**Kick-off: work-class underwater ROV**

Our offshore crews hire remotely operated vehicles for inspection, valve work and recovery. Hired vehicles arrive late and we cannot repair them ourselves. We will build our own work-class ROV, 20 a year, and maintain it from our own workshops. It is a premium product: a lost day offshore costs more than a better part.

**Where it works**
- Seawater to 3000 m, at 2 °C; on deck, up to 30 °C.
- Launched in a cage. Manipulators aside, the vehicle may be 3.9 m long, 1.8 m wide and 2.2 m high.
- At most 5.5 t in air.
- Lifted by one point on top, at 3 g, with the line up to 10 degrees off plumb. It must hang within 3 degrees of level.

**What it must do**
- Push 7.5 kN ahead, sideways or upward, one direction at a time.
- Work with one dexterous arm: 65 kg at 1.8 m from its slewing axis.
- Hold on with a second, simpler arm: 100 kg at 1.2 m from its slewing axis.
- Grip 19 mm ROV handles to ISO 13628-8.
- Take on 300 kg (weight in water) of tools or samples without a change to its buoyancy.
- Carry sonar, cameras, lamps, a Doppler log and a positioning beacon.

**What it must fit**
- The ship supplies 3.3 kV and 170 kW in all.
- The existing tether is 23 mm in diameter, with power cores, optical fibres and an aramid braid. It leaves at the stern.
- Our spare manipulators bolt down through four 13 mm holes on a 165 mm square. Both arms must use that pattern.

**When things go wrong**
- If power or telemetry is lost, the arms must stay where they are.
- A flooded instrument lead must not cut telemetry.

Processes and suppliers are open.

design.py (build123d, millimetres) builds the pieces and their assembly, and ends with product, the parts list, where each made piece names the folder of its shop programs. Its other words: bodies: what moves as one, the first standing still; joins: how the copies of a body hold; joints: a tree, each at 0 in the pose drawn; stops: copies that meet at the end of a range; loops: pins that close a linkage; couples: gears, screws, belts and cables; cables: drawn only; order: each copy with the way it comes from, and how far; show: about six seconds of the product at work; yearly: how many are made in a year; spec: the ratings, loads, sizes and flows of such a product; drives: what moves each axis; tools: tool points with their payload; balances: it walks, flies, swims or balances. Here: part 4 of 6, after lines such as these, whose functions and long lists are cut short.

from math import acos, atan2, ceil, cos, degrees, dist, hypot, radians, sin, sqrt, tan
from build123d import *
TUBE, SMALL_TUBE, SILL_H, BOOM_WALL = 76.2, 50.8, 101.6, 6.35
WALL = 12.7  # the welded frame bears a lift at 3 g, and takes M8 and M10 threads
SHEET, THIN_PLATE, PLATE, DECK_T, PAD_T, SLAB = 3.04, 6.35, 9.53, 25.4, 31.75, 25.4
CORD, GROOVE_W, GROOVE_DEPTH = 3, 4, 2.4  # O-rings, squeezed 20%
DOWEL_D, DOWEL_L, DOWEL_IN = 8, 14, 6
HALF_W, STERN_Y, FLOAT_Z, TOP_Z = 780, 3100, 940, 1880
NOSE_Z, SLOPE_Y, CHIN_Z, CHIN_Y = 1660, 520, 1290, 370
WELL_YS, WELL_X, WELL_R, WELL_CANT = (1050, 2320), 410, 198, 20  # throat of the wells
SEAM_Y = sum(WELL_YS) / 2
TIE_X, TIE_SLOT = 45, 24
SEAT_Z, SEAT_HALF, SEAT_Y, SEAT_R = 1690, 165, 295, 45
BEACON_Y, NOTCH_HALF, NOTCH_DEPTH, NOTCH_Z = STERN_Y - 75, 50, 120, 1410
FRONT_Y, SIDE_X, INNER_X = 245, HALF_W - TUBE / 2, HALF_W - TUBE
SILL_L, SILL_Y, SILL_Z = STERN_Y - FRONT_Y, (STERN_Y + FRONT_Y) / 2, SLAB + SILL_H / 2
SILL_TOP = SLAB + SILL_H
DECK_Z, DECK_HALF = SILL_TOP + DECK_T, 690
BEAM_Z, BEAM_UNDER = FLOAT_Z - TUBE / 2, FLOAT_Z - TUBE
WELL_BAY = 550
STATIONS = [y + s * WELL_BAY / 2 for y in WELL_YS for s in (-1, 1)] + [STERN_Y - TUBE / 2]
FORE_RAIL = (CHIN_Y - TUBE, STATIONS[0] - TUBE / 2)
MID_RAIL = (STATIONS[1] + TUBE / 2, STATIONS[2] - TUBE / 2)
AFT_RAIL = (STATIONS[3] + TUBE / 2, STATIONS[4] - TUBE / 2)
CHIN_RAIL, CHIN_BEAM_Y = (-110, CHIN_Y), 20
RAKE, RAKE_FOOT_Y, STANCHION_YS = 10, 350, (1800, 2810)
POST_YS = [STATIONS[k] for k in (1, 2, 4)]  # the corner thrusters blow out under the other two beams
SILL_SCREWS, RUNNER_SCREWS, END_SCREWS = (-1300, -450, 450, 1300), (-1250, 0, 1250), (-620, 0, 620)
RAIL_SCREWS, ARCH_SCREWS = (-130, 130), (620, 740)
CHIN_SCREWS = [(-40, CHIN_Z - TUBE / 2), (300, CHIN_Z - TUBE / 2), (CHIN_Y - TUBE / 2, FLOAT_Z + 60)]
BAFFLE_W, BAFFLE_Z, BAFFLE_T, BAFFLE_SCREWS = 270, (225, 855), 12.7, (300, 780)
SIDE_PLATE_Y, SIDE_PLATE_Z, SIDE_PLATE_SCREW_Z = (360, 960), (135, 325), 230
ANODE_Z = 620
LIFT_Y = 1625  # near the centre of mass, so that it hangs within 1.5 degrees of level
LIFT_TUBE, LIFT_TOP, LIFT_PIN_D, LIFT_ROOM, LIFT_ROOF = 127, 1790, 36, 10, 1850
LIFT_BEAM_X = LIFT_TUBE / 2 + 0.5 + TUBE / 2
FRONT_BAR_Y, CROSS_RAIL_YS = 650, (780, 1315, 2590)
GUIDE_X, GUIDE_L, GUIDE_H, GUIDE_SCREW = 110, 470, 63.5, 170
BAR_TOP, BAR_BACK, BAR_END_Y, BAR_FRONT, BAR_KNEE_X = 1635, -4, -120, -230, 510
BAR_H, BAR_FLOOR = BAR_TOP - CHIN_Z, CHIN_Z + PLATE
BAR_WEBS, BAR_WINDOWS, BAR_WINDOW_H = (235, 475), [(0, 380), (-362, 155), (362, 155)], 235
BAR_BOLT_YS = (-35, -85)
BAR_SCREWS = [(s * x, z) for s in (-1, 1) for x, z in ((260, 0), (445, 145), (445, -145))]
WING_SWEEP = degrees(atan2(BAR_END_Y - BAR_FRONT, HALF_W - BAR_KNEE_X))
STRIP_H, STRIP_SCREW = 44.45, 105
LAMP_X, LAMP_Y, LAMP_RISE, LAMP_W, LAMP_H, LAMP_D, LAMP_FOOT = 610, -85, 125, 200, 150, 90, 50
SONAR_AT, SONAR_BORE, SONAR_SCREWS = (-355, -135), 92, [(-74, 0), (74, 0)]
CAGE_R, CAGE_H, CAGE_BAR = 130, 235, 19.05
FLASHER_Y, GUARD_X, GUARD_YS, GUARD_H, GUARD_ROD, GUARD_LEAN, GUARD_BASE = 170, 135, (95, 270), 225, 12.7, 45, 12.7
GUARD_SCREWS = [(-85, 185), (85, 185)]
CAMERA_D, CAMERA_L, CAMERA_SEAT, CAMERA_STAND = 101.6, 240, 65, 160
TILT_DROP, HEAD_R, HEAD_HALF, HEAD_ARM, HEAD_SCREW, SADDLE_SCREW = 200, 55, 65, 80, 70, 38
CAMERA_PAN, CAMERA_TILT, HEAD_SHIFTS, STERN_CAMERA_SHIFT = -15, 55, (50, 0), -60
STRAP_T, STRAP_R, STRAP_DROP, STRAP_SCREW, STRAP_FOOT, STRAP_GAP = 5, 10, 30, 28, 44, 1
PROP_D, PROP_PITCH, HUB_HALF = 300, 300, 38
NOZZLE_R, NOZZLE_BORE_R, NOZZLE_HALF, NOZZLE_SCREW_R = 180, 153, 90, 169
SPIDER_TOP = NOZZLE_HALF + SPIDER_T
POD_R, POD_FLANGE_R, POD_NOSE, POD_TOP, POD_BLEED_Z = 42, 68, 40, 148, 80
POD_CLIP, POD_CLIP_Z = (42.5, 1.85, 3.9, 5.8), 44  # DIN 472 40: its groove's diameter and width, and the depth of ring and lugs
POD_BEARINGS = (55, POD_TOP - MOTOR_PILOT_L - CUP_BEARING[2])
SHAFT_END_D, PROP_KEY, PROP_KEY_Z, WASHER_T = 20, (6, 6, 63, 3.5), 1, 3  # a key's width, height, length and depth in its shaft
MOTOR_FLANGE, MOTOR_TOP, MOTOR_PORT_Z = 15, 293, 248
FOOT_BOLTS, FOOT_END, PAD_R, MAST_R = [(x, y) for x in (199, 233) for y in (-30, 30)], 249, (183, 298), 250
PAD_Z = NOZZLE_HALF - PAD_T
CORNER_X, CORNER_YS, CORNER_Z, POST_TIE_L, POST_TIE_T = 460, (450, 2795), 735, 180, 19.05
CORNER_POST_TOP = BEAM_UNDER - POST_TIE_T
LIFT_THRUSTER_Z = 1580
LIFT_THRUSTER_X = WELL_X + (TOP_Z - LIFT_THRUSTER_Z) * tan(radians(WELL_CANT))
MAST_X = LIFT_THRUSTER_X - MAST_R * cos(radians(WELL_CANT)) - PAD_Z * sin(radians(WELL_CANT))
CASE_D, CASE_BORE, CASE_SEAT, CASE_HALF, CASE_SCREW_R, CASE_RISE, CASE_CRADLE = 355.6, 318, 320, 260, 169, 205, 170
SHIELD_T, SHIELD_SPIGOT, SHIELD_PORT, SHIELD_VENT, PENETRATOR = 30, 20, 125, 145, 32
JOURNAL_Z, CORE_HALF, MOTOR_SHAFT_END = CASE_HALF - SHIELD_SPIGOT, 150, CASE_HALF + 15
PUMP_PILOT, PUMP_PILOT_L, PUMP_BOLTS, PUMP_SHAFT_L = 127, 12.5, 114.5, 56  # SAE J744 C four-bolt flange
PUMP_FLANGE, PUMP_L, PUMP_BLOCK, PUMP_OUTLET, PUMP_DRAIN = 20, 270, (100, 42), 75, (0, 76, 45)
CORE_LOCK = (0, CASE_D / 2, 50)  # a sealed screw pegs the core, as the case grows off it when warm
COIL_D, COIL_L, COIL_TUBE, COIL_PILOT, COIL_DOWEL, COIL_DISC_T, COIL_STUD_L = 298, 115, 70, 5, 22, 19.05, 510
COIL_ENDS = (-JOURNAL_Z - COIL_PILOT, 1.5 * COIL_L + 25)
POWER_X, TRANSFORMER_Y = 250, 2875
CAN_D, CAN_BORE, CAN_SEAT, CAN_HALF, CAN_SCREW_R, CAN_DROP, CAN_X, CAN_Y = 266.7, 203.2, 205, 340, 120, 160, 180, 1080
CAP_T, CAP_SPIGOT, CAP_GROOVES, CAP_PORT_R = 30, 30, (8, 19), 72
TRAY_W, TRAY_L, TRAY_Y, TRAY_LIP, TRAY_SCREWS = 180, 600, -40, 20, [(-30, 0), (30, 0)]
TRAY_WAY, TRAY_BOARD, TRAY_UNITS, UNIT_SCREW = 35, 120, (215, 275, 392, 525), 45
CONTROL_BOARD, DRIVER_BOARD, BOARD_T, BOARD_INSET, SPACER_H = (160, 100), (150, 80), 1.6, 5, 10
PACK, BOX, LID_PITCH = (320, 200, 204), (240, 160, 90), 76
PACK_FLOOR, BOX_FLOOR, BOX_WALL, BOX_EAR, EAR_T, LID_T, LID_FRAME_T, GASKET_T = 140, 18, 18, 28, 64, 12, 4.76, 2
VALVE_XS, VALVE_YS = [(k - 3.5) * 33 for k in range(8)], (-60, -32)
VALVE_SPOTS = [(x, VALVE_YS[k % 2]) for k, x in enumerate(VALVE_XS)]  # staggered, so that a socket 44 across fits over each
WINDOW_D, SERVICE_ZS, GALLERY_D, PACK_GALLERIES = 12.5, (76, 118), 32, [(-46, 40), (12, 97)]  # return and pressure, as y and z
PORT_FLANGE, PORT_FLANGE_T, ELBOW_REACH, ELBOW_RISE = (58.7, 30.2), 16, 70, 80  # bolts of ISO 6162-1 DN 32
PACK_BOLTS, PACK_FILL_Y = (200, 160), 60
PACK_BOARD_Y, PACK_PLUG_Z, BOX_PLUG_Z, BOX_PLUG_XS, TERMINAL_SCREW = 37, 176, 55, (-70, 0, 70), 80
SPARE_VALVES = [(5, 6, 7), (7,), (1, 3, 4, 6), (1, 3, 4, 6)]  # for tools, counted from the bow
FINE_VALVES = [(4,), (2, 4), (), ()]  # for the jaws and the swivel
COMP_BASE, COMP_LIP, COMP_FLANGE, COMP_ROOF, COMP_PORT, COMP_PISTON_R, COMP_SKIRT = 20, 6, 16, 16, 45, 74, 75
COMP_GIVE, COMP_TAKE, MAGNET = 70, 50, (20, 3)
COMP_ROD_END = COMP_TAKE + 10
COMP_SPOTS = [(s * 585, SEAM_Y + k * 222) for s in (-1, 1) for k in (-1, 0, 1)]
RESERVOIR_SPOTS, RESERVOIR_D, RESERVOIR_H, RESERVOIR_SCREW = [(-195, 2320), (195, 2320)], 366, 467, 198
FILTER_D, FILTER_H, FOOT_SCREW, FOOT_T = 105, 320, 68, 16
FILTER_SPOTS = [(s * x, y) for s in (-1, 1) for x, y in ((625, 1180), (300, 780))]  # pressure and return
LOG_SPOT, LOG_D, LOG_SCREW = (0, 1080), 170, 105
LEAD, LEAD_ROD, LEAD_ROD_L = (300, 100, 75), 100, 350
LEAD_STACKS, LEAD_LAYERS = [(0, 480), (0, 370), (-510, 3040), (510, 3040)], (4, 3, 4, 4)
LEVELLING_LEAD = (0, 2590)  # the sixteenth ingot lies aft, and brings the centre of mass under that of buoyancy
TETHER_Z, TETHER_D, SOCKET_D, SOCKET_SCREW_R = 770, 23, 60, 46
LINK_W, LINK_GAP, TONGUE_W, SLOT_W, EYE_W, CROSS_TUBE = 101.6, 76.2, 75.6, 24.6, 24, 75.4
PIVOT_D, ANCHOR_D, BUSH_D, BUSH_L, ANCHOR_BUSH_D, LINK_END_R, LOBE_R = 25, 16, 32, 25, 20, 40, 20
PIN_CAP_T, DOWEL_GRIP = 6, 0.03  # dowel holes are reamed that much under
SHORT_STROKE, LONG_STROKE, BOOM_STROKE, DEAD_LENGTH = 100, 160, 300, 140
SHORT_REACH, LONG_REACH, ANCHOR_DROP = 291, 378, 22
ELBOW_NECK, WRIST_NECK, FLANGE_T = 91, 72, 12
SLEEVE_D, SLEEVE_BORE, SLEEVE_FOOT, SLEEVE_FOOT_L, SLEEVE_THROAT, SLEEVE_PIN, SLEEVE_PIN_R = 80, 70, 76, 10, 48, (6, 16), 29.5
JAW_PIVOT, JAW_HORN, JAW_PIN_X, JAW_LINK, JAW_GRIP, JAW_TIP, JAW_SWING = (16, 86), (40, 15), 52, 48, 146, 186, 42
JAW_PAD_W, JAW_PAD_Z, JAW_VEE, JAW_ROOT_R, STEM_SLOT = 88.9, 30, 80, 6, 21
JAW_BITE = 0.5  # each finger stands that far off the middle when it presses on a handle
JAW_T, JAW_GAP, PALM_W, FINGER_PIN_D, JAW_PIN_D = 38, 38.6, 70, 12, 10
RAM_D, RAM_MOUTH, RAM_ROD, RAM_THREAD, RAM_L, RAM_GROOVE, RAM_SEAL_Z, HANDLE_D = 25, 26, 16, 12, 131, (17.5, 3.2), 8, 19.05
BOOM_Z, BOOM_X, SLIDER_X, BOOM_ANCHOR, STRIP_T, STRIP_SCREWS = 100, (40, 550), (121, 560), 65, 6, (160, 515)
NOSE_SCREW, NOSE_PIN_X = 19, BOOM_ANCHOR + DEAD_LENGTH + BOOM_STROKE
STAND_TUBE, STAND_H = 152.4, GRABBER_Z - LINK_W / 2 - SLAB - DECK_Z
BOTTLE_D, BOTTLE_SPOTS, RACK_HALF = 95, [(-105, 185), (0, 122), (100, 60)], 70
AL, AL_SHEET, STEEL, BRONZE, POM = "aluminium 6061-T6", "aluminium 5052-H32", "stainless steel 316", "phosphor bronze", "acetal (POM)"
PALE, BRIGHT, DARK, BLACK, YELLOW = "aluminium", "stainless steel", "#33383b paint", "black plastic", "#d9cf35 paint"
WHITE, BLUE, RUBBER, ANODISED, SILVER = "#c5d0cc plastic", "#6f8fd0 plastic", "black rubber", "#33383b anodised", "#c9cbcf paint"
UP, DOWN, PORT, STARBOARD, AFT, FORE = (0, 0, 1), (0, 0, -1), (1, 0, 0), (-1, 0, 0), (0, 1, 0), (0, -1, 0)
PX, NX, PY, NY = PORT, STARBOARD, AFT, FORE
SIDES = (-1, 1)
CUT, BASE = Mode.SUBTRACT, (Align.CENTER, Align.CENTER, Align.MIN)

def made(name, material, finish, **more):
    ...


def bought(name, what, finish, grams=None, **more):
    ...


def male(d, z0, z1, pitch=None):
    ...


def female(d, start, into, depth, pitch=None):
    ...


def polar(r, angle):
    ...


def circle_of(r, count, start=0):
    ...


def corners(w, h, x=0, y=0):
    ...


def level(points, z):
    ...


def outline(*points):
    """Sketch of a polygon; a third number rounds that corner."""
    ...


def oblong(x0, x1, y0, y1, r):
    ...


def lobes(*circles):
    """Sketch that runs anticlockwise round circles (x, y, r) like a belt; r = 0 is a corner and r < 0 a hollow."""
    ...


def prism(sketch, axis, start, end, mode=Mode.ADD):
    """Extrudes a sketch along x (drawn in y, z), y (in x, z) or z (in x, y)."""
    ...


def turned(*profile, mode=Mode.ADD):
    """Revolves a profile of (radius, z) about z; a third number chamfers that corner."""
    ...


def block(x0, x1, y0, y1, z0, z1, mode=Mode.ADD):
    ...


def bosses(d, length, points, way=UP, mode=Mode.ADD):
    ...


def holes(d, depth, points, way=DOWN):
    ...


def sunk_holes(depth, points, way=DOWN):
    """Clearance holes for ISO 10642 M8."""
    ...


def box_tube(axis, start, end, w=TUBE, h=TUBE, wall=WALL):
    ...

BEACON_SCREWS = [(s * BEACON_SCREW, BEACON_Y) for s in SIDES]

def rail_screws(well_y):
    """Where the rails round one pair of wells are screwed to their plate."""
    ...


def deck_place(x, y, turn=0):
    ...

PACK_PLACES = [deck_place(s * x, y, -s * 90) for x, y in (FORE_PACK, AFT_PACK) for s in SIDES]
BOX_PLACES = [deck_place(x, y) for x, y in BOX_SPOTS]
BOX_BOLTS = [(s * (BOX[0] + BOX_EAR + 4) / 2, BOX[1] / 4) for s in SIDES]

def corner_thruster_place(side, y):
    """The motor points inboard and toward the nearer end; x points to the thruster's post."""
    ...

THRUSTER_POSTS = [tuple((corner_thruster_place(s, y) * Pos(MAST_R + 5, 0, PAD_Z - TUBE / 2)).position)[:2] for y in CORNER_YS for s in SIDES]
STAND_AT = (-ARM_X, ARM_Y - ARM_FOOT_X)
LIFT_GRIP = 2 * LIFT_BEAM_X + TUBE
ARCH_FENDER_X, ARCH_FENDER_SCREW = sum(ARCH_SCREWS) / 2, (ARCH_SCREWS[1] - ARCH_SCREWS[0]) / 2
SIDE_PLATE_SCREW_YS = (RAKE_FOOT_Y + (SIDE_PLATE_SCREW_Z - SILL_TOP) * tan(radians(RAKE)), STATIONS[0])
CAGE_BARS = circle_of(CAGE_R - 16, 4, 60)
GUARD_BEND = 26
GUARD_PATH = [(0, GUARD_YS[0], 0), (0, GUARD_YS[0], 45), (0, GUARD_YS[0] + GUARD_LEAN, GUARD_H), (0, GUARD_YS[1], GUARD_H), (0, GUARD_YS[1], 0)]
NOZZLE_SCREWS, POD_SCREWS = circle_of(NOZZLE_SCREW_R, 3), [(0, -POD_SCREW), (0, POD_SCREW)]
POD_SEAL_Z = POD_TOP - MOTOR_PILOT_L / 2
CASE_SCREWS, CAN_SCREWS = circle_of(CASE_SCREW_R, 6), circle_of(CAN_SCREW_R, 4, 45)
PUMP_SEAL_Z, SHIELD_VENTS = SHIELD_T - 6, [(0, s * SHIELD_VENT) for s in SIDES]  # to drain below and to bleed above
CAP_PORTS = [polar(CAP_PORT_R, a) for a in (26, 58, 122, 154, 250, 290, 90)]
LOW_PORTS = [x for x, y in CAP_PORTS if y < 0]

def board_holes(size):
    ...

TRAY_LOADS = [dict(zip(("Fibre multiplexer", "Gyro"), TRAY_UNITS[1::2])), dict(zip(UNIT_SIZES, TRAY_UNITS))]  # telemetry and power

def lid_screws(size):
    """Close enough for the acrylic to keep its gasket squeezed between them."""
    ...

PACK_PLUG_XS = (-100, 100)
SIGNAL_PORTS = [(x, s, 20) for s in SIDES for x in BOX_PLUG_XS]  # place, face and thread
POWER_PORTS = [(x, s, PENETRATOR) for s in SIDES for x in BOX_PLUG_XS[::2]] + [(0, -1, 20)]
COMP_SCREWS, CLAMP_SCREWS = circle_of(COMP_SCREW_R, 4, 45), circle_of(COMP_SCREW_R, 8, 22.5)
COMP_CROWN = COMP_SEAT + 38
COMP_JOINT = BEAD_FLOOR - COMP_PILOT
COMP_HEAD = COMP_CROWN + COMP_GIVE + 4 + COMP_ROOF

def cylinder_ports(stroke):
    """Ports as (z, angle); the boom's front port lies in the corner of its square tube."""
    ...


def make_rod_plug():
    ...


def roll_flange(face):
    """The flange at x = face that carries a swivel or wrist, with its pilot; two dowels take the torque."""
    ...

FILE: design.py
@made("Finger link", STEEL, BRIGHT)
def make_finger_link():
    with BuildPart() as part:
        prism(lobes((0, 0, 9.5), (JAW_LINK, 0, 9.5)), "z", -THIN_PLATE / 2, THIN_PLATE / 2)
        holes(JAW_PIN_D - DOWEL_GRIP, THIN_PLATE, [(x, 0, THIN_PLATE / 2) for x in (0, JAW_LINK)])
    return part.part


@made("Jaw finger", "titanium grade 2", BRIGHT)
def make_jaw_finger():
    """About its pivot. The vee clamps a 19 mm ROV handle (ISO 13628-8) with 3.4 kN, which the pad's width turns into 300 N m; a T-bar's stem lies in the fork."""
    face, tip, grip, half = JAW_BITE - JAW_PIVOT[0], JAW_TIP - JAW_PIVOT[1], JAW_GRIP - JAW_PIVOT[1], JAW_PAD_W / 2
    apex, (deep, wide) = HANDLE_D / 2 / sin(radians(JAW_VEE / 2)) - JAW_PIVOT[0], polar(30, JAW_VEE / 2)
    with BuildPart() as part:
        prism(lobes((0, 0, 14), (*JAW_HORN, 11), (face + 12, tip, 0), (face, tip, 0), (face, 40, 0)), "y", -half, half)
        prism(outline((apex, grip, JAW_ROOT_R), (apex - deep, grip + wide), (apex - deep, grip - wide)), "y", -half, half, CUT)
        prism(lobes((0, grip + STEM_SLOT / 2, STEM_SLOT / 2), (0, 2 * tip, STEM_SLOT / 2)), "x", -tip, tip, CUT)
        for s in SIDES:
            block(-tip, tip, s * JAW_T / 2, s * half, -tip, JAW_PAD_Z, CUT)
        holes(FINGER_PIN_D + 0.03, JAW_T, [(0, JAW_T / 2, 0)], NY)
        holes(JAW_PIN_D + 0.03, JAW_T, [(JAW_HORN[0], JAW_T / 2, JAW_HORN[1])], NY)
    return part.part


# ---------------------------------------------------------------- Grabber boom: x from the lift pivot, along the boom's own axis

BOOM_FACES = [PY, UP, NY, DOWN]

def strip_screws(face):
    return [(x, face[1] * LINK_W / 2, face[2] * LINK_W / 2) for x in STRIP_SCREWS]


@made("Outer boom", AL, DARK)
def make_outer_boom():
    with BuildPart() as part:
        box_tube("x", *BOOM_X, LINK_W, LINK_W, BOOM_WALL)
        holes(ANCHOR_D, LINK_W, [(BOOM_ANCHOR, LINK_W / 2, 0)], NY)
        holes(22, BOOM_WALL, [(BOOM_ANCHOR + cylinder_ports(BOOM_STROKE)[0][0], 0, LINK_W / 2)])  # for the rear port's fitting
        for face in BOOM_FACES[:2]:
            holes(6, LINK_W, strip_screws(face), -Vector(face))
    return part.part


@made("Boom cheek", AL, DARK)
def make_boom_cheek():
    top, thick = BOOM_Z - LINK_W / 2, (LINK_W - LINK_GAP) / 2
    with BuildPart() as part:
        prism(lobes((0, 0, LINK_END_R), (LONG_REACH, -ANCHOR_DROP, 28), (LONG_REACH + 80, top, 0), (BOOM_X[0], top, 0)), "y", -thick / 2, thick / 2)
        holes(PIVOT_D, thick, [(0, thick / 2, 0)], NY)
        holes(ANCHOR_D, thick, [(LONG_REACH, thick / 2, -ANCHOR_DROP)], NY)
    return part.part


@made("Wear strip", POM, "white plastic")
def make_wear_strip():
    """Its screws seat in the boom's own thread, and hold it like studs without squeezing it."""
    with BuildPart() as part:
        prism(oblong(STRIP_SCREWS[0] - 35, STRIP_SCREWS[1] + 35, -32, 32, 5), "z", -STRIP_T, 0)
        holes(6, STRIP_T, [(x, 0, 0) for x in STRIP_SCREWS])
    return part.part


@made("Inner boom", AL, ANODISED)
def make_inner_boom():
    with BuildPart() as part:
        box_tube("x", *SLIDER_X, wall=BOOM_WALL)
        holes(ANCHOR_D + 1, TUBE, [(NOSE_PIN_X, TUBE / 2, 0)], NY)  # to drive the nose pin in and out
        for face in BOOM_FACES:
            sunk_holes(BOOM_WALL, [(SLIDER_X[1] - NOSE_SCREW, face[1] * TUBE / 2, face[2] * TUBE / 2)], -Vector(face))
    return part.part


@made("Boom nose", AL, ANODISED)
def make_boom_nose():
    """Plugs the inner boom, takes the extension cylinder's eye, and carries the wrist."""
    half, end, pin = TUBE / 2 - BOOM_WALL - 0.15, SLIDER_X[1], NOSE_PIN_X
    with BuildPart() as part:
        prism(oblong(-half, half, -half, half, 4), "x", pin - 20, end)
        block(pin - 20, pin + 20, -SLOT_W / 2, SLOT_W / 2, -half, half, CUT)
        roll_flange(end + FLANGE_T)
        holes(ANCHOR_D - DOWEL_GRIP, 2 * half, [(pin, half, 0)], NY)
        for face in BOOM_FACES:
            holes(8, 24, [(end - NOSE_SCREW, face[1] * half, face[2] * half)], -Vector(face))
    return part.part


# ---------------------------------------------------------------- The sampler in the port hand


SAMPLER = "three-bottle syringe water sampler, 3 x 2 litres, with ROV handle"


@bought("Sampler rack", SAMPLER, "white plastic", 1400, prop=True)
def make_sampler_rack():
    r = BOTTLE_D / 2 + 13
    with BuildPart() as part:
        bosses(HANDLE_D, 2 * RACK_HALF, [(0, -RACK_HALF, 0)], PY)
        prism(lobes((0, 0, 22), (*BOTTLE_SPOTS[2], r), (*BOTTLE_SPOTS[0], r)), "y", RACK_HALF, RACK_HALF + BAFFLE_T)
        prism(lobes((*BOTTLE_SPOTS[2], r), (*BOTTLE_SPOTS[0], r)), "y", -RACK_HALF, -RACK_HALF - BAFFLE_T)
        bosses(12, 2 * RACK_HALF, [((a[0] + b[0]) / 2 + 22, -RACK_HALF, (a[1] + b[1]) / 2 + 36) for a, b in zip(BOTTLE_SPOTS, BOTTLE_SPOTS[1:])], PY)
        holes(BOTTLE_D, 4 * RACK_HALF, [(x, 2 * RACK_HALF, z) for x, z in BOTTLE_SPOTS], NY)
    return part.part


@bought("Sample bottle", SAMPLER, "#6f7c7c plastic", 1200, prop=True)
def make_sample_bottle():
    with BuildPart() as part:
        turned((0, -170), (BOTTLE_D / 2, -170, 4), (BOTTLE_D / 2, 220, 16), (0, 220))
        holes(BOTTLE_D - 14, 370, [(0, 0, -170)], UP)
    return part.part


@bought("Sample plunger", SAMPLER, "white plastic", 400, prop=True)
def make_sample_plunger():
    with BuildPart() as part:
        turned((0, -400), (9, -400, 2), (9, -250), (24, -250, 4), (24, -195), (BOTTLE_D / 2 - 7, -195, 4), (BOTTLE_D / 2 - 7, -140), (0, -140))
    return part.part


# ---------------------------------------------------------------- Standard parts: A4 stainless, set with thread lock

HEADS = {3: (5.5, 2.5), 4: (7, 3), 6: (10, 5), 8: (13, 6), 10: (16, 8), 12: (18, 10), 16: (24, 14)}
NUTS = {"ISO7040 M8": (13, 6.8, 9.2), "ISO7040 M16": (24, 14.8, 19.6), "ISO7040 M20": (30, 18, 24)}


def socket(across, top, depth):
    with BuildSketch(mode=Mode.PRIVATE) as hexagon:
        RegularPolygon(across / 2, 6, major_radius=False)
    prism(hexagon.sketch, "z", top - depth, top, CUT)


def make_cap_screw(d, length):
    head, key = HEADS[d]
    with BuildPart() as part:
        turned((0, -length), (d / 2, -length), (d / 2, 0), (head / 2, 0), (head / 2, d), (0, d))
        socket(key, d, 0.55 * d)
    return part.part


def make_countersunk_screw(d, length):
    with BuildPart() as part:
        turned((0, -length), (d / 2, -length), (d / 2, -0.62 * d), (1.12 * d, 0), (0, 0))
        socket(5, 0, 0.44 * d)
    return part.part


def make_set_screw(d, length):
    with BuildPart() as part:
        bosses(d, length, [(0, 0, 0)], DOWN)
        socket(d / 2, 0, 0.8 * d)
    return part.part


@bought("Bleed plug", "stainless socket screw plug M8 x 10 with sealant, 345 bar", BRIGHT, 3, threads=[male(8, 0, -10)])
def make_bleed_plug():
    return make_rod_plug()


def make_nut(standard):
    across, hexagon, height = NUTS[standard]
    with BuildPart() as part:
        with BuildSketch():
            RegularPolygon(across / 2, 6, major_radius=False)
        extrude(amount=hexagon)
        bosses(0.88 * across, height, [(0, 0, 0)])
        holes(int(standard.split("M")[1]), height, [(0, 0, height)])
    return part.part


def make_dowel(d, length):
    with BuildPart() as part:
        turned((0, 0), (d / 2, 0, d / 10), (d / 2, length, d / 10), (0, length))
    return part.part


def make_threaded_rod(d, length):
    with BuildPart() as part:
        bosses(d, length, [(0, 0, 0)], DOWN)
    return part.part


def make_o_ring(bore):
    with BuildPart() as part:
        Torus((bore + CORD) / 2, CORD / 2)
    return part.part


@bought("Board spacer", "hexagon spacer M3 x 10, male and female", "brass", 2, threads=[male(3, 0, -6), female(3, (0, 0, SPACER_H), DOWN, 7)])
def make_board_spacer():
    with BuildPart() as part:
        with BuildSketch():
            RegularPolygon(2.75, 6, major_radius=False)
        extrude(amount=SPACER_H)
        bosses(3, 6, [(0, 0, 0)], DOWN)
        holes(3, 7, [(0, 0, SPACER_H)])
    return part.part


@bought("Level magnet", "MAGNET {}x{}".format(*MAGNET), BLACK)
def make_level_magnet():
    with BuildPart() as part:
        bosses(*MAGNET, [(0, 0, 0)])
    return part.part


TIE_ROD_L, COMP_ROD_L = 1080, 305
O_RINGS = {
    "Case O-ring": 315,
    "Housing O-ring": 200,
    "Pump O-ring": 126,
    "Gland O-ring": 89,
    "Pod O-ring": 79,
    "Flange O-ring": 75,
}
STANDARD = {
    "Lock nut M8": "ISO7040 M8",
    "Lock nut M16": "ISO7040 M16",
    "Lock nut M20": "ISO7040 M20",
    "Tie rod": f"ROD M20x{TIE_ROD_L}",
    "Trim rod": f"ROD M16x{LEAD_ROD_L}",
    "Compensator tie rod": f"ROD M8x{COMP_ROD_L}",
    "Transformer stud": f"ROD M16x{COIL_STUD_L}",
    "Transformer washer": "ISO7089 M16",
    "Trim washer": "ISO7089 M16",
    "Dowel": f"ISO2338 {DOWEL_D}x{DOWEL_L}",
    "Sleeve pin": "ISO2338 {}x{}".format(*SLEEVE_PIN),
    "Lever pin": "ISO2338 16x70",
    "Nose pin": "ISO2338 16x60",
    "Finger pin": "ISO2338 12x70",
    "Link pin": "ISO2338 10x50",
    "Core peg with thread sealant": "ISO4026 M12x25",
}
for name, bore in O_RINGS.items():
    bought(name, f"ORING {bore}x{CORD}", RUBBER, material="rubber NBR")
for name, standard in STANDARD.items():
    bought(name, standard, BRIGHT, material=STEEL)


# ---------------------------------------------------------------- Layout: where each copy lies, what it moves with, and when it goes in

PLACES, BODIES, JOINS = {}, {"frame": []}, []
JOINTS, LOOPS, COUPLES, STOPS, DRIVES, TOOLS = [], [], [], [], [], []
WORLD, FLIP = Location(), Rot(180, 0, 0)


def point(frame, *at):
    return list((frame * Pos(*at)).position)


def heading(frame, way):
    return list((frame * Pos(*way)).position - frame.position)


def facing(at, way, across=None):
    """A place at a point, with its z along way."""
    return Plane(origin=at, x_dir=across, z_dir=way).location


def sided(side, x, y, z):
    """A place to port, or the same turned about z to starboard."""
    return Location((side * x, y, z), (0, 0, 90 - 90 * side))


class Bench:
    """A run of assembly steps. Places and ways are given in its frame."""

    def __init__(self, name, frame=WORLD, body="frame"):
        self.name, self.frame, self.body, self.steps = name, frame, body, []

    def at(self, frame, body=None):
        """The same run of steps, seen from another frame or body."""
        other = Bench(self.name, frame, body or self.body)
        other.steps = self.steps
        return other

    def copy(self, piece, place=WORLD, body=None, **joins):
        PLACES.setdefault(piece, []).append(self.frame * place)
        name = f"{piece}-{len(PLACES[piece])}"
        BODIES.setdefault(body or self.body, []).append(name)
        JOINS.extend([name, other, kind] for kind, others in joins.items() for other in ([others] if isinstance(others, str) else others))
        return name

    def step(self, names, way=UP, travel=400, path=None, **more):
        move = {"path": [heading(self.frame, leg) for leg in path]} if path else {"from": heading(self.frame, way), "travel": travel}
        self.steps.append({"put": names, **(more or (move if any("put" in s for s in self.steps) else {}))})

    def put(self, piece, place=WORLD, way=UP, travel=400, body=None, path=None, **joins):
        name = self.copy(piece, place, body, **joins)
        self.step([name], way, travel, path)
        return name

    def fit(self, group, way=UP, travel=600, path=None):
        self.steps.append({"group": group.name, "steps": group.steps})
        self.step(["@" + group.name], way, travel, path)

    def screws(self, d, length, points, way=UP, sunk=False, then=None, locked="thread lock"):
        piece = f"{'Countersunk' if sunk else 'Cap'} screw M{d}x{length} {locked}"
        bought(piece, f"{'ISO10642' if sunk else 'ISO4762'} M{d}x{length}", BRIGHT, material=STEEL)
        self.step([self.copy(piece, facing(p, way)) for p in points], way, length + 5, then and [tuple(Vector(way) * (length + 5)), *then])

    def o_ring(self, piece, z):
        self.step([self.copy(piece, Pos(0, 0, z))], in_place="opened")

    def bearing(self, kind, place, shaft, body, way):
        """Presses a bearing onto its shaft, and gives its outer ring."""
        rings = [self.copy(f"{kind} bearing inner", place, body, press=shaft), self.copy(f"{kind} bearing outer", place)]
        self.step(rings, way)
        return rings[1]

    def pin(self, kind, at, way=PY, grip=LINK_W):
        """A headed pin through a link, and its cap."""
        at, way = Vector(at), Vector(way)
        self.put(f"{kind} pin", facing(at + way * grip / 2, way), way, grip + 30)
        self.put({"Anchor": "Small", "Pivot": "Large"}.get(kind, kind) + " pin cap", facing(at - way * grip / 2, -way), -way, 25)
        self.screws(8, 20, [at - way * (grip / 2 + PIN_CAP_T)], -way, sunk=True)

    def bushes(self, link, at, way=PY):
        for s in SIDES:
            self.put("Pivot bush", facing(Vector(at) + Vector(way) * s * TONGUE_W / 2, Vector(way) * s), Vector(way) * s, 60, press=link)

    def board(self, piece, size):
        self.step([self.copy("Board spacer", Pos(x, y)) for x, y in board_holes(size)], UP, 100)
        self.put(piece, Pos(0, 0, SPACER_H), UP, 150)
        self.screws(3, 6, level(board_holes(size), SPACER_H + BOARD_T))

    def strap(self, piece, d, held, z=0, path=None, then=None):
        self.put(piece, Pos(0, 0, z), PY, d / 2 + 40, path=path, clamp=held)
        self.screws(8, 20, [(s * (d / 2 + STRAP_SCREW), STRAP_T / 2 - STRAP_DROP, z) for s in SIDES], PY, then=then or path)


def joint(name, kind, on, moves, frame, axis=UP, span=None, now=0):
    """A joint at a frame's origin; span is its whole range and now the value at which it is drawn."""
    JOINTS.append({"name": name, "type": kind, "on": on, "moves": moves, "at": point(frame, 0, 0, 0), "axis": heading(frame, axis)})
    if span:
        JOINTS[-1]["range"] = [span[0] - now, span[1] - now]


def drive(name, by, rated, peak, speed, brake=True):
    DRIVES.append({"joint": name, "by": list(by), "rated": rated, "peak": peak, "speed": speed, "brake": brake})


rov = Bench("vehicle")
CORNER_PLACES = [corner_thruster_place(s, y) for y in CORNER_YS for s in SIDES]
LIFT_PLACES = [sided(-s, -LIFT_THRUSTER_X, y, LIFT_THRUSTER_Z) * Rot(0, WELL_CANT, 0) for y in WELL_YS for s in SIDES]
POWER_PLACES = [facing((s * POWER_X, SEAM_Y, DECK_Z + CASE_RISE), FORE, PORT) for s in SIDES]
TRANSFORMER_PLACE = facing((0, TRANSFORMER_Y, DECK_Z + CASE_RISE), PORT, AFT)
CAN_PLACES = [facing((s * CAN_X, CAN_Y, BEAM_UNDER - CAN_DROP), AFT, STARBOARD) for s in SIDES]
TETHER_PLACE = facing((0, STERN_Y - TUBE + 10, TETHER_Z), AFT, STARBOARD)
STERN_CAMERA_PLACE = facing((0, STATIONS[4], FLOAT_Z + CAMERA_SEAT), AFT, STARBOARD)
BOW_CAMERA_PLACE = facing((0, -110, BAR_FLOOR + CAMERA_STAND), FORE, PORT)
QUARTERS = [f"{end} {side}" for end in ("fore", "aft") for side in ("starboard", "port")]


def weld_frame():
    sills = [rov.put("Sill", sided(-1, SIDE_X, SILL_Y, SILL_Z))]
    floor_places = [Pos(0, y, SILL_Z) * Rot(0, 0, 180 * (y > SEAM_Y)) for y in (FRONT_Y + TUBE / 2, *STATIONS)]
    floor = [rov.put("Floor beam", place, weld=sills) for place in floor_places]
    sills.append(rov.put("Sill", sided(1, SIDE_X, SILL_Y, SILL_Z), PORT, weld=floor))
    for s in SIDES:
        rov.put("Lift beam", Pos(s * LIFT_BEAM_X, SEAM_Y, SILL_Z), weld=floor[2:4])
    deck = rov.put("Deck", Pos(0, 0, SILL_TOP), weld=floor)
    for place in (*POWER_PLACES, TRANSFORMER_PLACE):
        for s in SIDES:
            rov.put("Motor cradle", place * Pos(0, 0, s * CASE_CRADLE), weld=deck)
    stand = rov.put("Grabber stand", deck_place(*STAND_AT), weld=deck)
    rov.put("Stand plate", Pos(*STAND_AT, DECK_Z + STAND_H), weld=stand)
    ties = []
    for (x, y), place in zip(THRUSTER_POSTS, CORNER_PLACES):
        post = rov.put("Thruster post", deck_place(x, y, 45), travel=800, weld=deck)
        rov.at(place).put("Thruster pad", Pos(0, 0, PAD_Z), UP, 100, weld=post)
        ties.append(rov.put("Post tie", Location((x, y, CORNER_POST_TOP), (0, 0, 180 * (y > SEAM_Y))), weld=post))
    bearers = {y: [rov.put("Post", Pos(s * SIDE_X, y, SILL_TOP), travel=800, weld=sill) for s, sill in zip(SIDES, sills)] for y in POST_YS}
    bearers.update({STATIONS[0]: ties[:2], STATIONS[3]: ties[2:]})
    beams = [rov.put("Top beam", Pos(0, y, BEAM_Z) * Rot(0, 0, 180 * (y == STATIONS[4])), weld=bearers[y]) for y in STATIONS]
    chin_rails = []
    for s, sill in zip(SIDES, sills):
        raked = rov.put("Raked post", Location((s * SIDE_X, RAKE_FOOT_Y, SILL_TOP), (-RAKE, 0, 0)), (s, 0, 0), weld=sill)
        stanchions = [rov.put("Stanchion", Pos(s * SIDE_X, y, SILL_TOP), (s, 0, 0), weld=sill) for y in STANCHION_YS]
        rov.put("Side plate post", Pos(s * SIDE_X, STATIONS[0], SILL_TOP), (s, 0, 0), weld=sill)
        rail = rov.put("Fore side rail", sided(s, SIDE_X, sum(FORE_RAIL) / 2, BEAM_Z), weld=[raked, beams[0]])
        rov.put("Mid side rail", sided(s, SIDE_X, SEAM_Y, BEAM_Z), weld=[stanchions[0], *beams[1:3]])
        rov.put("Aft side rail", sided(s, SIDE_X, sum(AFT_RAIL) / 2, BEAM_Z), weld=[stanchions[1], *beams[3:]])
        rov.put("Lift beam", Pos(s * LIFT_BEAM_X, SEAM_Y, BEAM_Z), weld=beams[1:3])
        post = rov.put("Chin post", sided(s, SIDE_X, CHIN_Y - TUBE / 2, FLOAT_Z), weld=rail)
        rov.put("Chin gusset", sided(-s, -INNER_X, FORE_RAIL[0] + WALL, BEAM_UNDER), FORE, weld=[rail, post])
        chin_rails.append(rov.put("Chin rail", Pos(s * SIDE_X, 0, CHIN_Z - TUBE / 2), weld=post))
    chin = rov.put("Chin beam", Pos(0, CHIN_BEAM_Y, CHIN_Z - TUBE / 2), weld=chin_rails)
    rov.put("Camera guard post", Pos(SONAR_AT[0], CHIN_BEAM_Y, CHIN_Z - TUBE), FORE, weld=chin)
    rov.put("Tether plate", TETHER_PLACE, AFT, weld=beams[4])
    for s in SIDES:
        for y, beam in zip(STATIONS, beams[:2]):
            rov.put("Housing cradle", facing((s * CAN_X, y, BEAM_UNDER - CAN_DROP), AFT, PORT), path=[(0, WELL_YS[0] - y, 0), (0, 0, 600)], weld=beam)
    for k, y in enumerate(WELL_YS):
        stringers = [rov.put("Well stringer", Pos(s * MAST_X, y, BEAM_Z), weld=beams[2 * k : 2 * k + 2]) for s in SIDES]
        rov.put("Tie beam", Pos(0, y, BEAM_Z), weld=stringers)
        for s, stringer, place in zip(SIDES, stringers, LIFT_PLACES[2 * k :]):
            mast = rov.put("Thruster mast", sided(s, MAST_X, y, FLOAT_Z), travel=800, weld=stringer)
            rov.put("Thruster pad", place * Pos(0, 0, PAD_Z), weld=mast)
    for place in floor_places:
        rov.at(place).put("Anode", facing((INNER_X / 2, TUBE / 2, 0), PY), PY, 40)
    for s in SIDES:
        rov.step([rov.copy("Anode", facing((s * SIDE_X, y + TUBE / 2, ANODE_Z), AFT)) for y in POST_YS], path=[(0, 40, 0), (s * 200, 0, 0)])


def fit_lift_bar():
    lift = Bench("lift bar", Pos(0, LIFT_Y, 0))
    cap = lift.put("Lift bar cap", Pos(0, 0, LIFT_TOP), weld=lift.put("Lift bar"))
    lift.put("Lift eye", weld=cap)
    rov.fit(lift, travel=2000)
    for z in (SILL_Z, BEAM_Z):
        rov.pin("Lift", (0, LIFT_Y, z), PORT, LIFT_GRIP)


def thruster(name, place, hand):
    """Motor, shaft and propeller turn as one, on two ball bearings in oil."""
    spin = f"{name} propeller"
    unit, cartridge = Bench(f"{name} thruster", place), Bench(f"{name} shaft", place)
    shaft = cartridge.put("Propeller shaft", body=spin)
    for kind, z, way in zip(("Thruster", "Coupling"), POD_BEARINGS, (DOWN, UP)):
        cartridge.bearing(kind, Pos(0, 0, z), shaft, spin, way)
    unit.put("Thruster spider", Pos(0, 0, NOZZLE_HALF))
    pod = unit.put("Thruster pod")
    unit.put("Bleed plug", facing((1 - POD_R, 0, POD_BLEED_Z), NX), NX, 30)
    unit.fit(cartridge)
    unit.o_ring("Pod O-ring", POD_SEAL_Z)
    unit.put("Shaft seal", Pos(0, 0, POD_CLIP_Z), DOWN, press=pod)
    unit.put("Pod circlip", Pos(0, 0, POD_CLIP_Z), DOWN, snap=pod)
    motor = [unit.copy("Thruster motor"), unit.copy("Thruster motor rotor", body=spin)]
    unit.step(motor)
    unit.screws(10, 55, level(POD_SCREWS, POD_TOP + MOTOR_FLANGE))
    unit.put("Propeller key", way=PX, body=spin, press=shaft)
    unit.put(f"{hand} propeller", way=DOWN, body=spin)
    unit.put("Propeller washer", facing((0, 0, -HUB_HALF), DOWN), DOWN, body=spin)
    unit.put("Lock nut M16", facing((0, 0, -HUB_HALF - WASHER_T), DOWN), DOWN, body=spin)
    unit.put("Thruster nozzle", way=DOWN)
    unit.screws(8, 60, level(NOZZLE_SCREWS, SPIDER_TOP))
    joint(spin, "hinge", "frame", spin, place)
    drive(spin, motor, 100, 110, 11400, brake=False)
    return unit


def fit_thrusters(kind, places, paths):
    for quarter, place, hand, path in zip(QUARTERS, places, ("Right", "Left", "Left", "Right"), paths):
        rov.fit(thruster(f"{quarter} {kind}", place, hand), path=path)
        rov.at(place).screws(12, 65, level(FOOT_BOLTS, SPIDER_TOP))


def end_shield(unit, piece, end, name, **joins):
    """An end shield with its seals, and with a penetrator and two plugs unless it takes a pump."""
    shield = Bench(name, unit.frame * end * Pos(0, 0, CASE_HALF))
    shield.put(piece, **joins)
    shield.o_ring("Case O-ring", -SHIELD_SPIGOT / 2)
    if piece == "Pump end shield":
        shield.o_ring("Pump O-ring", PUMP_SEAL_Z)
    else:
        shield.put("Power penetrator", Pos(-SHIELD_PORT, 0, SHIELD_T))
        shield.step([shield.copy("Port plug", Pos(x, y, SHIELD_T)) for x, y in SHIELD_VENTS])
    return shield


def close_case(unit, shield):
    unit.at(shield.frame).fit(shield)
    unit.at(shield.frame).screws(8, 45, level(CASE_SCREWS, SHIELD_T))


ABOUT, CORE_PEG = Rot(0, 180, 0), facing(CORE_LOCK, PY)


def power_unit(side, place):
    spin = f"{side} pump shaft"
    unit, rotating = Bench(f"{side} power unit", place), Bench(f"{side} rotor", place)
    shaft = rotating.put("Motor shaft", body=spin)
    rotor = rotating.put("Motor rotor", Pos(0, 0, -CORE_HALF), DOWN, 600, body=spin, press=shaft)
    front = rotating.bearing("Motor", Pos(0, 0, JOURNAL_Z), shaft, spin, UP)
    back = rotating.bearing("Motor", ABOUT * Pos(0, 0, JOURNAL_Z), shaft, spin, DOWN)
    case = unit.put("Oil-filled case")
    stator = unit.put("Motor stator", travel=600, press=case)
    unit.put("Core peg with thread sealant", CORE_PEG, PY, 40)
    close_case(unit, end_shield(unit, "Blind end shield", ABOUT, f"{side} blind shield", press=back))
    unit.fit(rotating, travel=700)
    close_case(unit, end_shield(unit, "Pump end shield", WORLD, f"{side} pump shield", press=front))
    face = unit.at(place * Pos(0, 0, CASE_HALF + SHIELD_T))
    face.step([face.copy("Pump"), face.copy("Pump rotor", body=spin)])
    face.screws(12, 45, level(corners(PUMP_BOLTS, PUMP_BOLTS), PUMP_FLANGE))
    joint(spin, "hinge", "frame", spin, place)
    drive(spin, (stator, rotor), 440, 900, 10620, brake=False)
    return unit, case


def transformer():
    """The stack is bolted to the primary's shield on the bench, and goes into the case with it."""
    unit, disc = Bench("transformer", TRANSFORMER_PLACE), COIL_ENDS[1] - COIL_PILOT
    case = unit.put("Transformer case")
    shield = end_shield(unit, "Transformer shield", FLIP, "transformer core")
    core = shield.at(unit.frame)
    core.put("Dowel", Pos(COIL_DOWEL, 0, COIL_ENDS[0] - DOWEL_IN), press="Transformer shield-1")
    core.put("Transformer stud", Pos(0, 0, COIL_ENDS[0] - 27 + COIL_STUD_L))
    core.put("Transformer", travel=600)
    for piece, z in (("Transformer disc", disc), ("Transformer washer", disc + COIL_DISC_T), ("Lock nut M16", disc + COIL_DISC_T + WASHER_T)):
        core.put(piece, Pos(0, 0, z))
    close_case(unit, shield)
    close_case(unit, end_shield(unit, "Blind end shield", WORLD, "transformer secondary shield"))
    return unit, case


def tray_place(can, z):
    return can * facing((0, TRAY_Y + SHEET, CAN_HALF - CAP_SPIGOT - z), PY, PX)


def electronics(name, place, units, last_ports):
    can = Bench(f"{name} housing", place)
    tube = can.put("Electronics housing")
    for piece, end in (("Connector end cap", WORLD), ("Blind end cap", ABOUT)):
        cap = Bench(f"{name} {piece.lower()}", place * end * Pos(0, 0, CAN_HALF))
        cap.put(piece)
        for z in CAP_GROOVES:
            cap.o_ring("Housing O-ring", -z)
        if end is WORLD:
            cap.step([cap.copy(fitting, Pos(x, y, CAP_T)) for fitting, (x, y) in zip(["Bulkhead connector"] * 5 + last_ports, CAP_PORTS)])
            tray = cap.put("Electronics tray", Pos(0, 0, -CAP_SPIGOT), DOWN)
            cap.screws(8, 20, level(TRAY_SCREWS, -CAP_SPIGOT - SHEET), DOWN)
            cap.put("Tray disc", Pos(0, 0, -CAP_SPIGOT - TRAY_L), DOWN)
            cap.screws(6, 14, level(TRAY_SCREWS, SHEET - CAP_SPIGOT - TRAY_L), locked="nylon patch")
            for x in LOW_PORTS:
                cap.at(tray_place(place, TRAY_WAY)).put("Cable grommet", Pos(x, 0), snap=tray)
            cap.at(tray_place(place, TRAY_BOARD)).board("Control board", CONTROL_BOARD)
            for unit, z in units.items():
                cap.at(tray_place(place, z)).put(unit)
                cap.at(tray_place(place, z)).screws(4, 12, [(s * UNIT_SCREW, 0, -SHEET) for s in SIDES], DOWN)
        can.at(cap.frame).fit(cap, travel=800)
        can.at(cap.frame).screws(8, 45, level(CAN_SCREWS, CAP_T))
    return can, tube


def close_box(unit, kind, size):
    unit.put(f"{kind} gasket", Pos(0, 0, size[2]))
    unit.put(f"{kind} lid", Pos(0, 0, size[2] + 0.8 * GASKET_T))
    unit.put(f"{kind} frame", Pos(0, 0, size[2] + 0.8 * GASKET_T + LID_T))
    unit.screws(6, 30, level(lid_screws(size), size[2] + 0.8 * GASKET_T + LID_T + LID_FRAME_T), locked="nylon patch")


def feed_end(place):
    """The end of a valve pack that faces the pumps."""
    return 1 if heading(place, PX)[1] * (SEAM_Y - place.position.Y) > 0 else -1


def service_port(place, valve, way):
    """Port A or B of a valve, counted from the bow."""
    return place * facing((VALVE_XS[valve] * heading(place, PX)[1], -PACK[1] / 2, SERVICE_ZS[way]), NY, PX)


def valve_pack(name, place, spare, fine, path):
    unit = Bench(f"{name} valve pack", place)
    unit.put("Valve block")
    valves = ["Servo valve" if "thruster" in name else "Fine valve" if k in fine else "Arm valve" for k in range(len(VALVE_XS))]
    spots = VALVE_SPOTS[:: round(heading(place, PX)[1])]
    unit.step([unit.copy(valve, Pos(x, y, PACK_FLOOR)) for valve, (x, y) in zip(valves, spots)])
    unit.at(place * Pos(0, PACK_BOARD_Y, PACK_FLOOR)).board("Valve driver board", DRIVER_BOARD)
    for piece, s in (("Flange elbow", feed_end(place)), ("Blind flange", -feed_end(place))):
        for y, z in PACK_GALLERIES[::-1]:
            flange = unit.at(place * facing((s * PACK[0] / 2, y, z), (s, 0, 0), (0, s, 0)))
            flange.put(piece, travel=100)
            flange.screws(10, 35, level(corners(*PORT_FLANGE), PORT_FLANGE_T))
    unit.step([unit.copy("Feed plug", facing((x, -PACK[1] / 2, PACK_GALLERIES[1][1]), NY)) for x in VALVE_XS], NY)
    unit.step([unit.copy("Bulkhead connector", facing((x, PACK[1] / 2, PACK_PLUG_Z), PY)) for x in PACK_PLUG_XS], PY)
    unit.step([rov.copy("Port plug", service_port(place, valve, way)) for valve in spare for way in (0, 1)], NY)
    close_box(unit, "Valve pack", PACK)
    rov.fit(unit, path=path)
    rov.at(place).screws(10, 45, level(corners(*PACK_BOLTS), -DECK_T), DOWN)


def junction_box(name, place, path):
    unit = Bench(f"{name} junction box", place)
    piece, ports = ("High-voltage box", POWER_PORTS) if name == "high-voltage" else ("Junction box", SIGNAL_PORTS)
    unit.put(piece)
    unit.put("Terminal strip", Pos(0, 0, BOX_FLOOR))
    unit.screws(4, 12, [(s * TERMINAL_SCREW, 0, BOX_FLOOR + 4) for s in SIDES])
    for x, s, d in ports:
        unit.put("Power penetrator" if d == PENETRATOR else "Bulkhead connector", facing((x, s * BOX[1] / 2, BOX_PLUG_Z), (0, s, 0)), (0, s, 0))
    close_box(unit, "Junction box", BOX)
    rov.fit(unit, path=path)
    rov.at(place).screws(10, 80, level(BOX_BOLTS, EAR_T))


def compensator(number, x, y):
    """The spring is caged in a press on the bench; shell, diaphragm and cap then go on unloaded. The tie rods carry the spring's load, and no seal."""
    unit, piston = (Bench(f"{name} {number}", deck_place(x, y)) for name in ("compensator", "compensator piston"))
    piston.put("Level magnet", Pos(0, 0, COMP_CROWN - MAGNET[1]), press=piston.put("Compensator piston"))
    piston.put("Compensator guide rod", way=DOWN)
    unit.put("Compensator base")
    unit.put("Compensator spring", Pos(0, 0, COMP_BASE))
    unit.fit(piston)
    unit.put("Small pin cap", facing((0, 0, COMP_ROD_END), DOWN), DOWN)
    unit.screws(8, 20, [(0, 0, COMP_ROD_END - PIN_CAP_T)], DOWN, sunk=True)
    for piece in ("Compensator shell", "Rolling diaphragm", "Compensator cap"):
        unit.put(piece)
    unit.screws(6, 30, level(CLAMP_SCREWS, COMP_JOINT + COMP_FLANGE), locked="nylon patch")
    unit.put("Relief valve", Pos(COMP_PORT, 0, COMP_HEAD))
    unit.put("Oil level sensor", Pos(0, 0, COMP_HEAD))
    rov.fit(unit, path=[(0, 0, 20), (0, SEAM_Y - y, 20), (0, 0, 1000)])
    rov.step([unit.copy("Compensator tie rod", Pos(a, b, COMP_ROD_L - DECK_T)) for a, b in COMP_SCREWS], UP, COMP_ROD_L)
    rov.step([unit.copy("Lock nut M8", Pos(a, b, COMP_JOINT + COMP_FLANGE)) for a, b in COMP_SCREWS], UP, 120)


def cradled(unit, case, path, strap_path=None):
    rov.fit(unit, path=path)
    for s in SIDES:
        rov.at(unit.frame).strap("Motor strap", CASE_D, case, s * CASE_CRADLE, strap_path, then=[(0, CASE_RISE + 20, 0)])


def fit_camera(bench, piece="Camera", glass="Camera window", shift=0, path=None):
    body = bench.copy(piece, Pos(0, 0, shift))
    bench.step([body, bench.copy(glass, Pos(0, 0, shift))], PY, path=path)
    bench.strap("Camera strap", CAMERA_D, body, path=path)


def fit_saddle(bench):
    bench.put("Camera saddle", way=PY)
    bench.screws(8, 25, [(s * SADDLE_SCREW, 13 - CAMERA_SEAT, 0) for s in SIDES], PY)


def fit_footed(piece, spots, screw):
    for x, y in spots:
        rov.put(piece, deck_place(x, y), path=[(0, 0, 80), (0, -5 if y > LOG_SPOT[1] else 950 - y, 0), (-1000 if x < 0 else 1000, 0, 0)])
        rov.screws(10, 30, [(x, y + s * screw, DECK_Z + FOOT_T) for s in SIDES], then=[(0, 0, 80)])

def fit_machinery():
    tether = rov.at(TETHER_PLACE)
    cone = tether.put("Tether socket", way=DOWN, travel=200)
    tether.screws(8, 30, level(circle_of(SOCKET_SCREW_R, 4, 45), -12), DOWN)
    tether.put("Bend limiter", Pos(0, 0, SLAB), press=cone)
    ingot = rov.at(deck_place(*LEVELLING_LEAD))
    ingot.put("Trim weight", path=[(0, 0, 80), (0, -250, 0), (1000, 0, 0)])
    ingot.step([ingot.copy("Trim washer", Pos(s * LEAD_ROD, 0, LEAD[2])) for s in SIDES], UP, 100)
    ingot.screws(16, 100, [(s * LEAD_ROD, 0, LEAD[2] + WASHER_T) for s in SIDES])
    for s, side, place in zip(SIDES, ("starboard", "port"), POWER_PLACES):
        cradled(*power_unit(side, place), [(0, 0, 150), (s * 270, 0, 0), (0, 2200, 0)], [(0, 240, 0), (s * 120, 0, 0), (0, 800, 0)])
    for s, place, name, units, ports in zip(SIDES, CAN_PLACES, ("telemetry", "power"), TRAY_LOADS, (["Depth gauge", "Blanking plug"], ["Bulkhead connector"] * 2)):
        can, tube = electronics(name, place, units, ports)
        rov.fit(can, path=[(0, 660, 0), (s * 380, 0, 0), (0, 2600, 0)])
        for y in STATIONS[:2]:
            rov.at(place * Rot(0, 0, 180)).strap("Housing strap", CAN_D, tube, y - CAN_Y, path=[(0, 5, 0), (0, 0, 1000 - y), (0, 165, 0), (s * 1000, 0, 0)])
    fit_lift_bar()
    fit_thrusters("horizontal", CORNER_PLACES, [[heading(place, (-15, 0, 15)), *([(0, 0, -70), (0, 900, 0)] if place.position.Y > SEAM_Y else [(0, 0, 900)])] for place in CORNER_PLACES])
    cradled(*transformer(), [(0, 0, 150), (0, 800, 0)])
    for piece, spots, screw in (("Reservoir", RESERVOIR_SPOTS, RESERVOIR_SCREW), ("Doppler log", [LOG_SPOT], LOG_SCREW), ("Oil filter", FILTER_SPOTS[1::2], FOOT_SCREW)):
        fit_footed(piece, spots, screw)
    for k in (0, 2, 1, 3, 5, 4):  # the middle one of each row goes in last
        compensator(k + 1, *COMP_SPOTS[k])
    for name, place, out in zip(("bow", "high-voltage", "instrument"), BOX_PLACES, (-800, 800, 800)):
        junction_box(name, place, [(0, 0, 20), (0, out, 0)])
    for name, place, spare, fine in zip(("grabber", "arm", "starboard thruster", "port thruster"), PACK_PLACES, SPARE_VALVES, FINE_VALVES):
        x, y, _ = place.position
        valve_pack(name, place, spare, fine, [(0, 30, 20), (x, 0, 0)] if y > SEAM_Y else [(-x / 19, 0, 20), (0, 270, 0), (x, 0, 0)])
    fit_footed("Oil filter", FILTER_SPOTS[::2], FOOT_SCREW)
    for (x, y), layers in zip(LEAD_STACKS, LEAD_LAYERS):
        for k in range(layers):
            rov.put("Trim weight", Pos(x, y, DECK_Z + k * LEAD[2]), AFT if y > SEAM_Y else FORE)
        rov.step([rov.copy("Trim rod", Pos(x + s * LEAD_ROD, y, SILL_TOP + LEAD_ROD_L)) for s in SIDES], UP, 330)
        rov.step([rov.copy("Lock nut M16", Pos(x + s * LEAD_ROD, y, DECK_Z + layers * LEAD[2])) for s in SIDES], UP, 50)
    fit_saddle(rov.at(STERN_CAMERA_PLACE))
    fit_camera(rov.at(STERN_CAMERA_PLACE), shift=STERN_CAMERA_SHIFT)


def fit_float():
    last = []
    for piece, place in (("Fore float", WORLD), ("Mid float", WORLD), ("Mid float", Location((0, 2 * SEAM_Y, 0), (0, 0, 180))), ("Aft float", WORLD)):
        last = [rov.put(piece, place, travel=1200, glue=last)]
    fit_thrusters("vertical", LIFT_PLACES, [[heading(place, (-15, 0, 15)), heading(place, (0, 0, 230)), (0, 0, 400)] for place in LIFT_PLACES])
    for end, y in zip(("Fore", "Aft"), WELL_YS):
        rails = Bench(f"{end.lower()} top rails", Pos(0, 0, TOP_Z + PLATE))
        rails.put(f"{end} hold-down plate", Pos(0, 0, -PLATE))
        rails.put(*(("Front rail", Pos(0, FRONT_BAR_Y)) if end == "Fore" else ("Bowed rail", WORLD)))
        rails.step([rails.copy("Cross rail", Pos(0, at)) for at in CROSS_RAIL_YS if abs(at - y) < WELL_BAY])
        rails.step([rails.copy("Guide rail", Pos(s * GUIDE_X, y)) for s in SIDES] + [rails.copy("Wing rail", sided(s, 0, y, 0)) for s in SIDES])
        rails.screws(8, 35, level(rail_screws(y), -PLATE), DOWN, sunk=True)
        rov.fit(rails)
        rov.step([rov.copy("Tie rod", Pos(s * TIE_X, y, TOP_Z + PLATE + 27)) for s in SIDES], UP, 1200)
        for s in SIDES:
            between_housings = [] if y > SEAM_Y else [(0, -130, 0), (-s * TIE_X, 0, 0), (0, 0, -300)]
            rov.put("Lock nut M20", facing((s * TIE_X, y, BEAM_UNDER), DOWN), path=[(0, 0, -28), *between_housings, (s * 900, 0, 0)])
        rov.step([rov.copy("Lock nut M20", Pos(s * TIE_X, y, TOP_Z + PLATE)) for s in SIDES])
    rov.step([rov.copy("Potted insert", Pos(x, y, SEAT_Z), glue="Fore float-1") for x, y in GUARD_SCREWS])
    rov.step([rov.copy("Potted insert", Pos(x, y, TOP_Z), glue=last) for x, y in BEACON_SCREWS])
    rov.put("Acoustic beacon", Location((0, BEACON_Y, TOP_Z), (0, 0, 90)), travel=600)
    rov.screws(8, 30, level(BEACON_SCREWS, TOP_Z + FOOT_T))
    guard = Bench("flasher guard", Pos(0, 0, SEAT_Z + GUARD_BASE))
    plate = guard.put("Flasher plate", Pos(0, 0, -GUARD_BASE))
    hoops = [guard.put("Flasher guard hoop", Pos(s * GUARD_X, 0), weld=plate) for s in SIDES]
    bars = [facing((-GUARD_X - 10, y, GUARD_H + GUARD_ROD), PORT) for y in (GUARD_PATH[2][1] + GUARD_BEND, GUARD_PATH[3][1] - GUARD_BEND - 2)]
    guard.step([guard.copy("Flasher guard bar", place, weld=hoops) for place in bars])
    guard.put("Flasher", Pos(0, FLASHER_Y), path=[(0, 0, GUARD_BASE + 1), (0, -300, 0)])
    rov.fit(guard)
    rov.screws(8, 30, level(GUARD_SCREWS, SEAT_Z + GUARD_BASE))


def fit_strip(bench, piece, place, screws, thick=SLAB):
    strip = bench.at(place)
    strip.put(piece, travel=40)
    strip.screws(8, 35 if thick == SLAB else 25, [(x, 0, thick) for x in screws], sunk=True)


def fit_fenders():
    for s in SIDES:
        out = (s, 0, 0)
        fit_strip(rov, "Runner", facing((s * SIDE_X, SILL_Y, SLAB), DOWN, AFT), RUNNER_SCREWS)
        fit_strip(rov, "Sill fender", facing((s * HALF_W, SILL_Y, SILL_Z), out, AFT), SILL_SCREWS)
        for piece, rail in (("Fore fender", FORE_RAIL), ("Mid fender", MID_RAIL), ("Aft fender", AFT_RAIL)):
            fit_strip(rov, piece, facing((s * HALF_W, sum(rail) / 2, BEAM_Z), out, AFT), RAIL_SCREWS)
        rov.put("Chin fender", Pos(s * (HALF_W + SLAB / 2), 0, 0), out)
        rov.screws(8, 35, [(s * (HALF_W + SLAB), y, z) for y, z in CHIN_SCREWS], out, sunk=True)
        rov.put("Perforated side plate", Pos(s * (HALF_W + THIN_PLATE / 2), 0, 0), out)
        rov.screws(8, 20, [(s * (HALF_W + THIN_PLATE), y, SIDE_PLATE_SCREW_Z) for y in SIDE_PLATE_SCREW_YS], out)
        for y in (STATIONS[1] - TUBE / 2, STATIONS[3] - TUBE / 2):
            fit_strip(rov, "Arch fender", facing((s * ARCH_FENDER_X, y, BEAM_Z), FORE, PORT), (-ARCH_FENDER_SCREW, ARCH_FENDER_SCREW), BAFFLE_T)
        middle = sum(BAFFLE_Z) / 2
        fit_strip(rov, "Wash baffle", facing((s * SIDE_X, STATIONS[1] - TUBE / 2, middle), FORE, (0, 0, s)), [z - middle for z in BAFFLE_SCREWS], BAFFLE_T)
    for y, z, way in ((FRONT_Y, SILL_Z, FORE), (STERN_Y, SILL_Z, AFT), (STERN_Y, BEAM_Z, AFT)):
        fit_strip(rov, "End fender" if z == SILL_Z else "Stern fender", facing((0, y, z), way, PORT), END_SCREWS)


def fit_bow_bar():
    bar, middle = Bench("bow bar"), CHIN_Z + BAR_H / 2
    floor = bar.put("Bow bar floor", Pos(0, 0, CHIN_Z))
    bar.put("Camera stand", BOW_CAMERA_PLACE, weld=floor)
    webs = [bar.put("Bow bar web", Pos(s * x, 0, BAR_FLOOR), weld=floor) for s in SIDES for x in BAR_WEBS]
    webs += [bar.put("Bow bar end", Pos(s * (HALF_W - PLATE / 2), 0, BAR_FLOOR), weld=floor) for s in SIDES]
    roof = bar.put("Bow bar roof", Pos(0, 0, BAR_TOP - PLATE), weld=webs)
    face = bar.at(facing((0, BAR_FRONT, middle), FORE, PORT))
    face.put("Bow bar face", weld=[floor, roof])
    wings = [Location((s * (HALF_W + BAR_KNEE_X) / 2, (BAR_FRONT + BAR_END_Y) / 2, middle), (0, 0, s * WING_SWEEP)) * Rot(90, 0, 0) for s in SIDES]
    for wing in wings:
        bar.at(wing).put("Lamp bay frame", weld=[floor, roof])
    fit_camera(bar.at(BOW_CAMERA_PLACE), path=[(0, 12, 0), (0, 0, -400)])
    for s, wing in zip(SIDES, wings):
        lamp = bar.at(Pos(s * LAMP_X, LAMP_Y, BAR_FLOOR))
        lamp.put("Lamp bracket", way=AFT)
        lamp.screws(8, 12, [(t * LAMP_FOOT, 0, SHEET) for t in SIDES])
        lamp.step([lamp.copy(piece, Pos(0, 0, LAMP_RISE)) for piece in ("Flood lamp", "Flood lamp glass")], AFT)
        for t in SIDES:
            lamp.screws(8, 12, [(t * (LAMP_W / 2 + SHEET), 0, LAMP_RISE)], (t, 0, 0))
            fit_strip(bar, "Lamp bay fender", wing * Pos(0, t * (BAR_H - STRIP_H) / 2, PLATE), (-STRIP_SCREW, STRIP_SCREW), BAFFLE_T)
    face.put("Bow bar fender", Pos(0, 0, PLATE))
    face.screws(8, 25, level(BAR_SCREWS, PLATE + BAFFLE_T), sunk=True)
    rov.fit(bar, FORE)
    rov.screws(10, 20, [(s * SIDE_X, y, BAR_FLOOR) for s in SIDES for y in BAR_BOLT_YS])
    cage = Bench("sonar cage", Pos(*SONAR_AT, BAR_TOP + THIN_PLATE))
    base = cage.put("Sonar cage base", Pos(0, 0, -THIN_PLATE))
    cage.step([cage.copy("Sonar cage bar", Pos(x, y), weld=base) for x, y in CAGE_BARS])
    cage.put("Sonar cage ring", Pos(0, 0, CAGE_H))
    cage.screws(8, 25, level(CAGE_BARS, CAGE_H + PLATE))
    rov.fit(cage)
    rov.at(cage.frame).put("Sonar", travel=600)
    rov.at(cage.frame).screws(8, 25, level(SONAR_SCREWS, 10))


PAN_BASE = Pos(0, CHIN_BEAM_Y, CHIN_Z - TUBE)
PAN_FRAME = PAN_BASE * Rot(0, 0, CAMERA_PAN)
TILT_FRAME = PAN_FRAME * Pos(0, 0, -TILT_DROP) * Rot(CAMERA_TILT, 0, 0)
HEAD_PLACES = [TILT_FRAME * facing((s * (HEAD_ARM + CAMERA_SEAT), 0, 0), FORE, (0, 0, -s)) for s in SIDES]
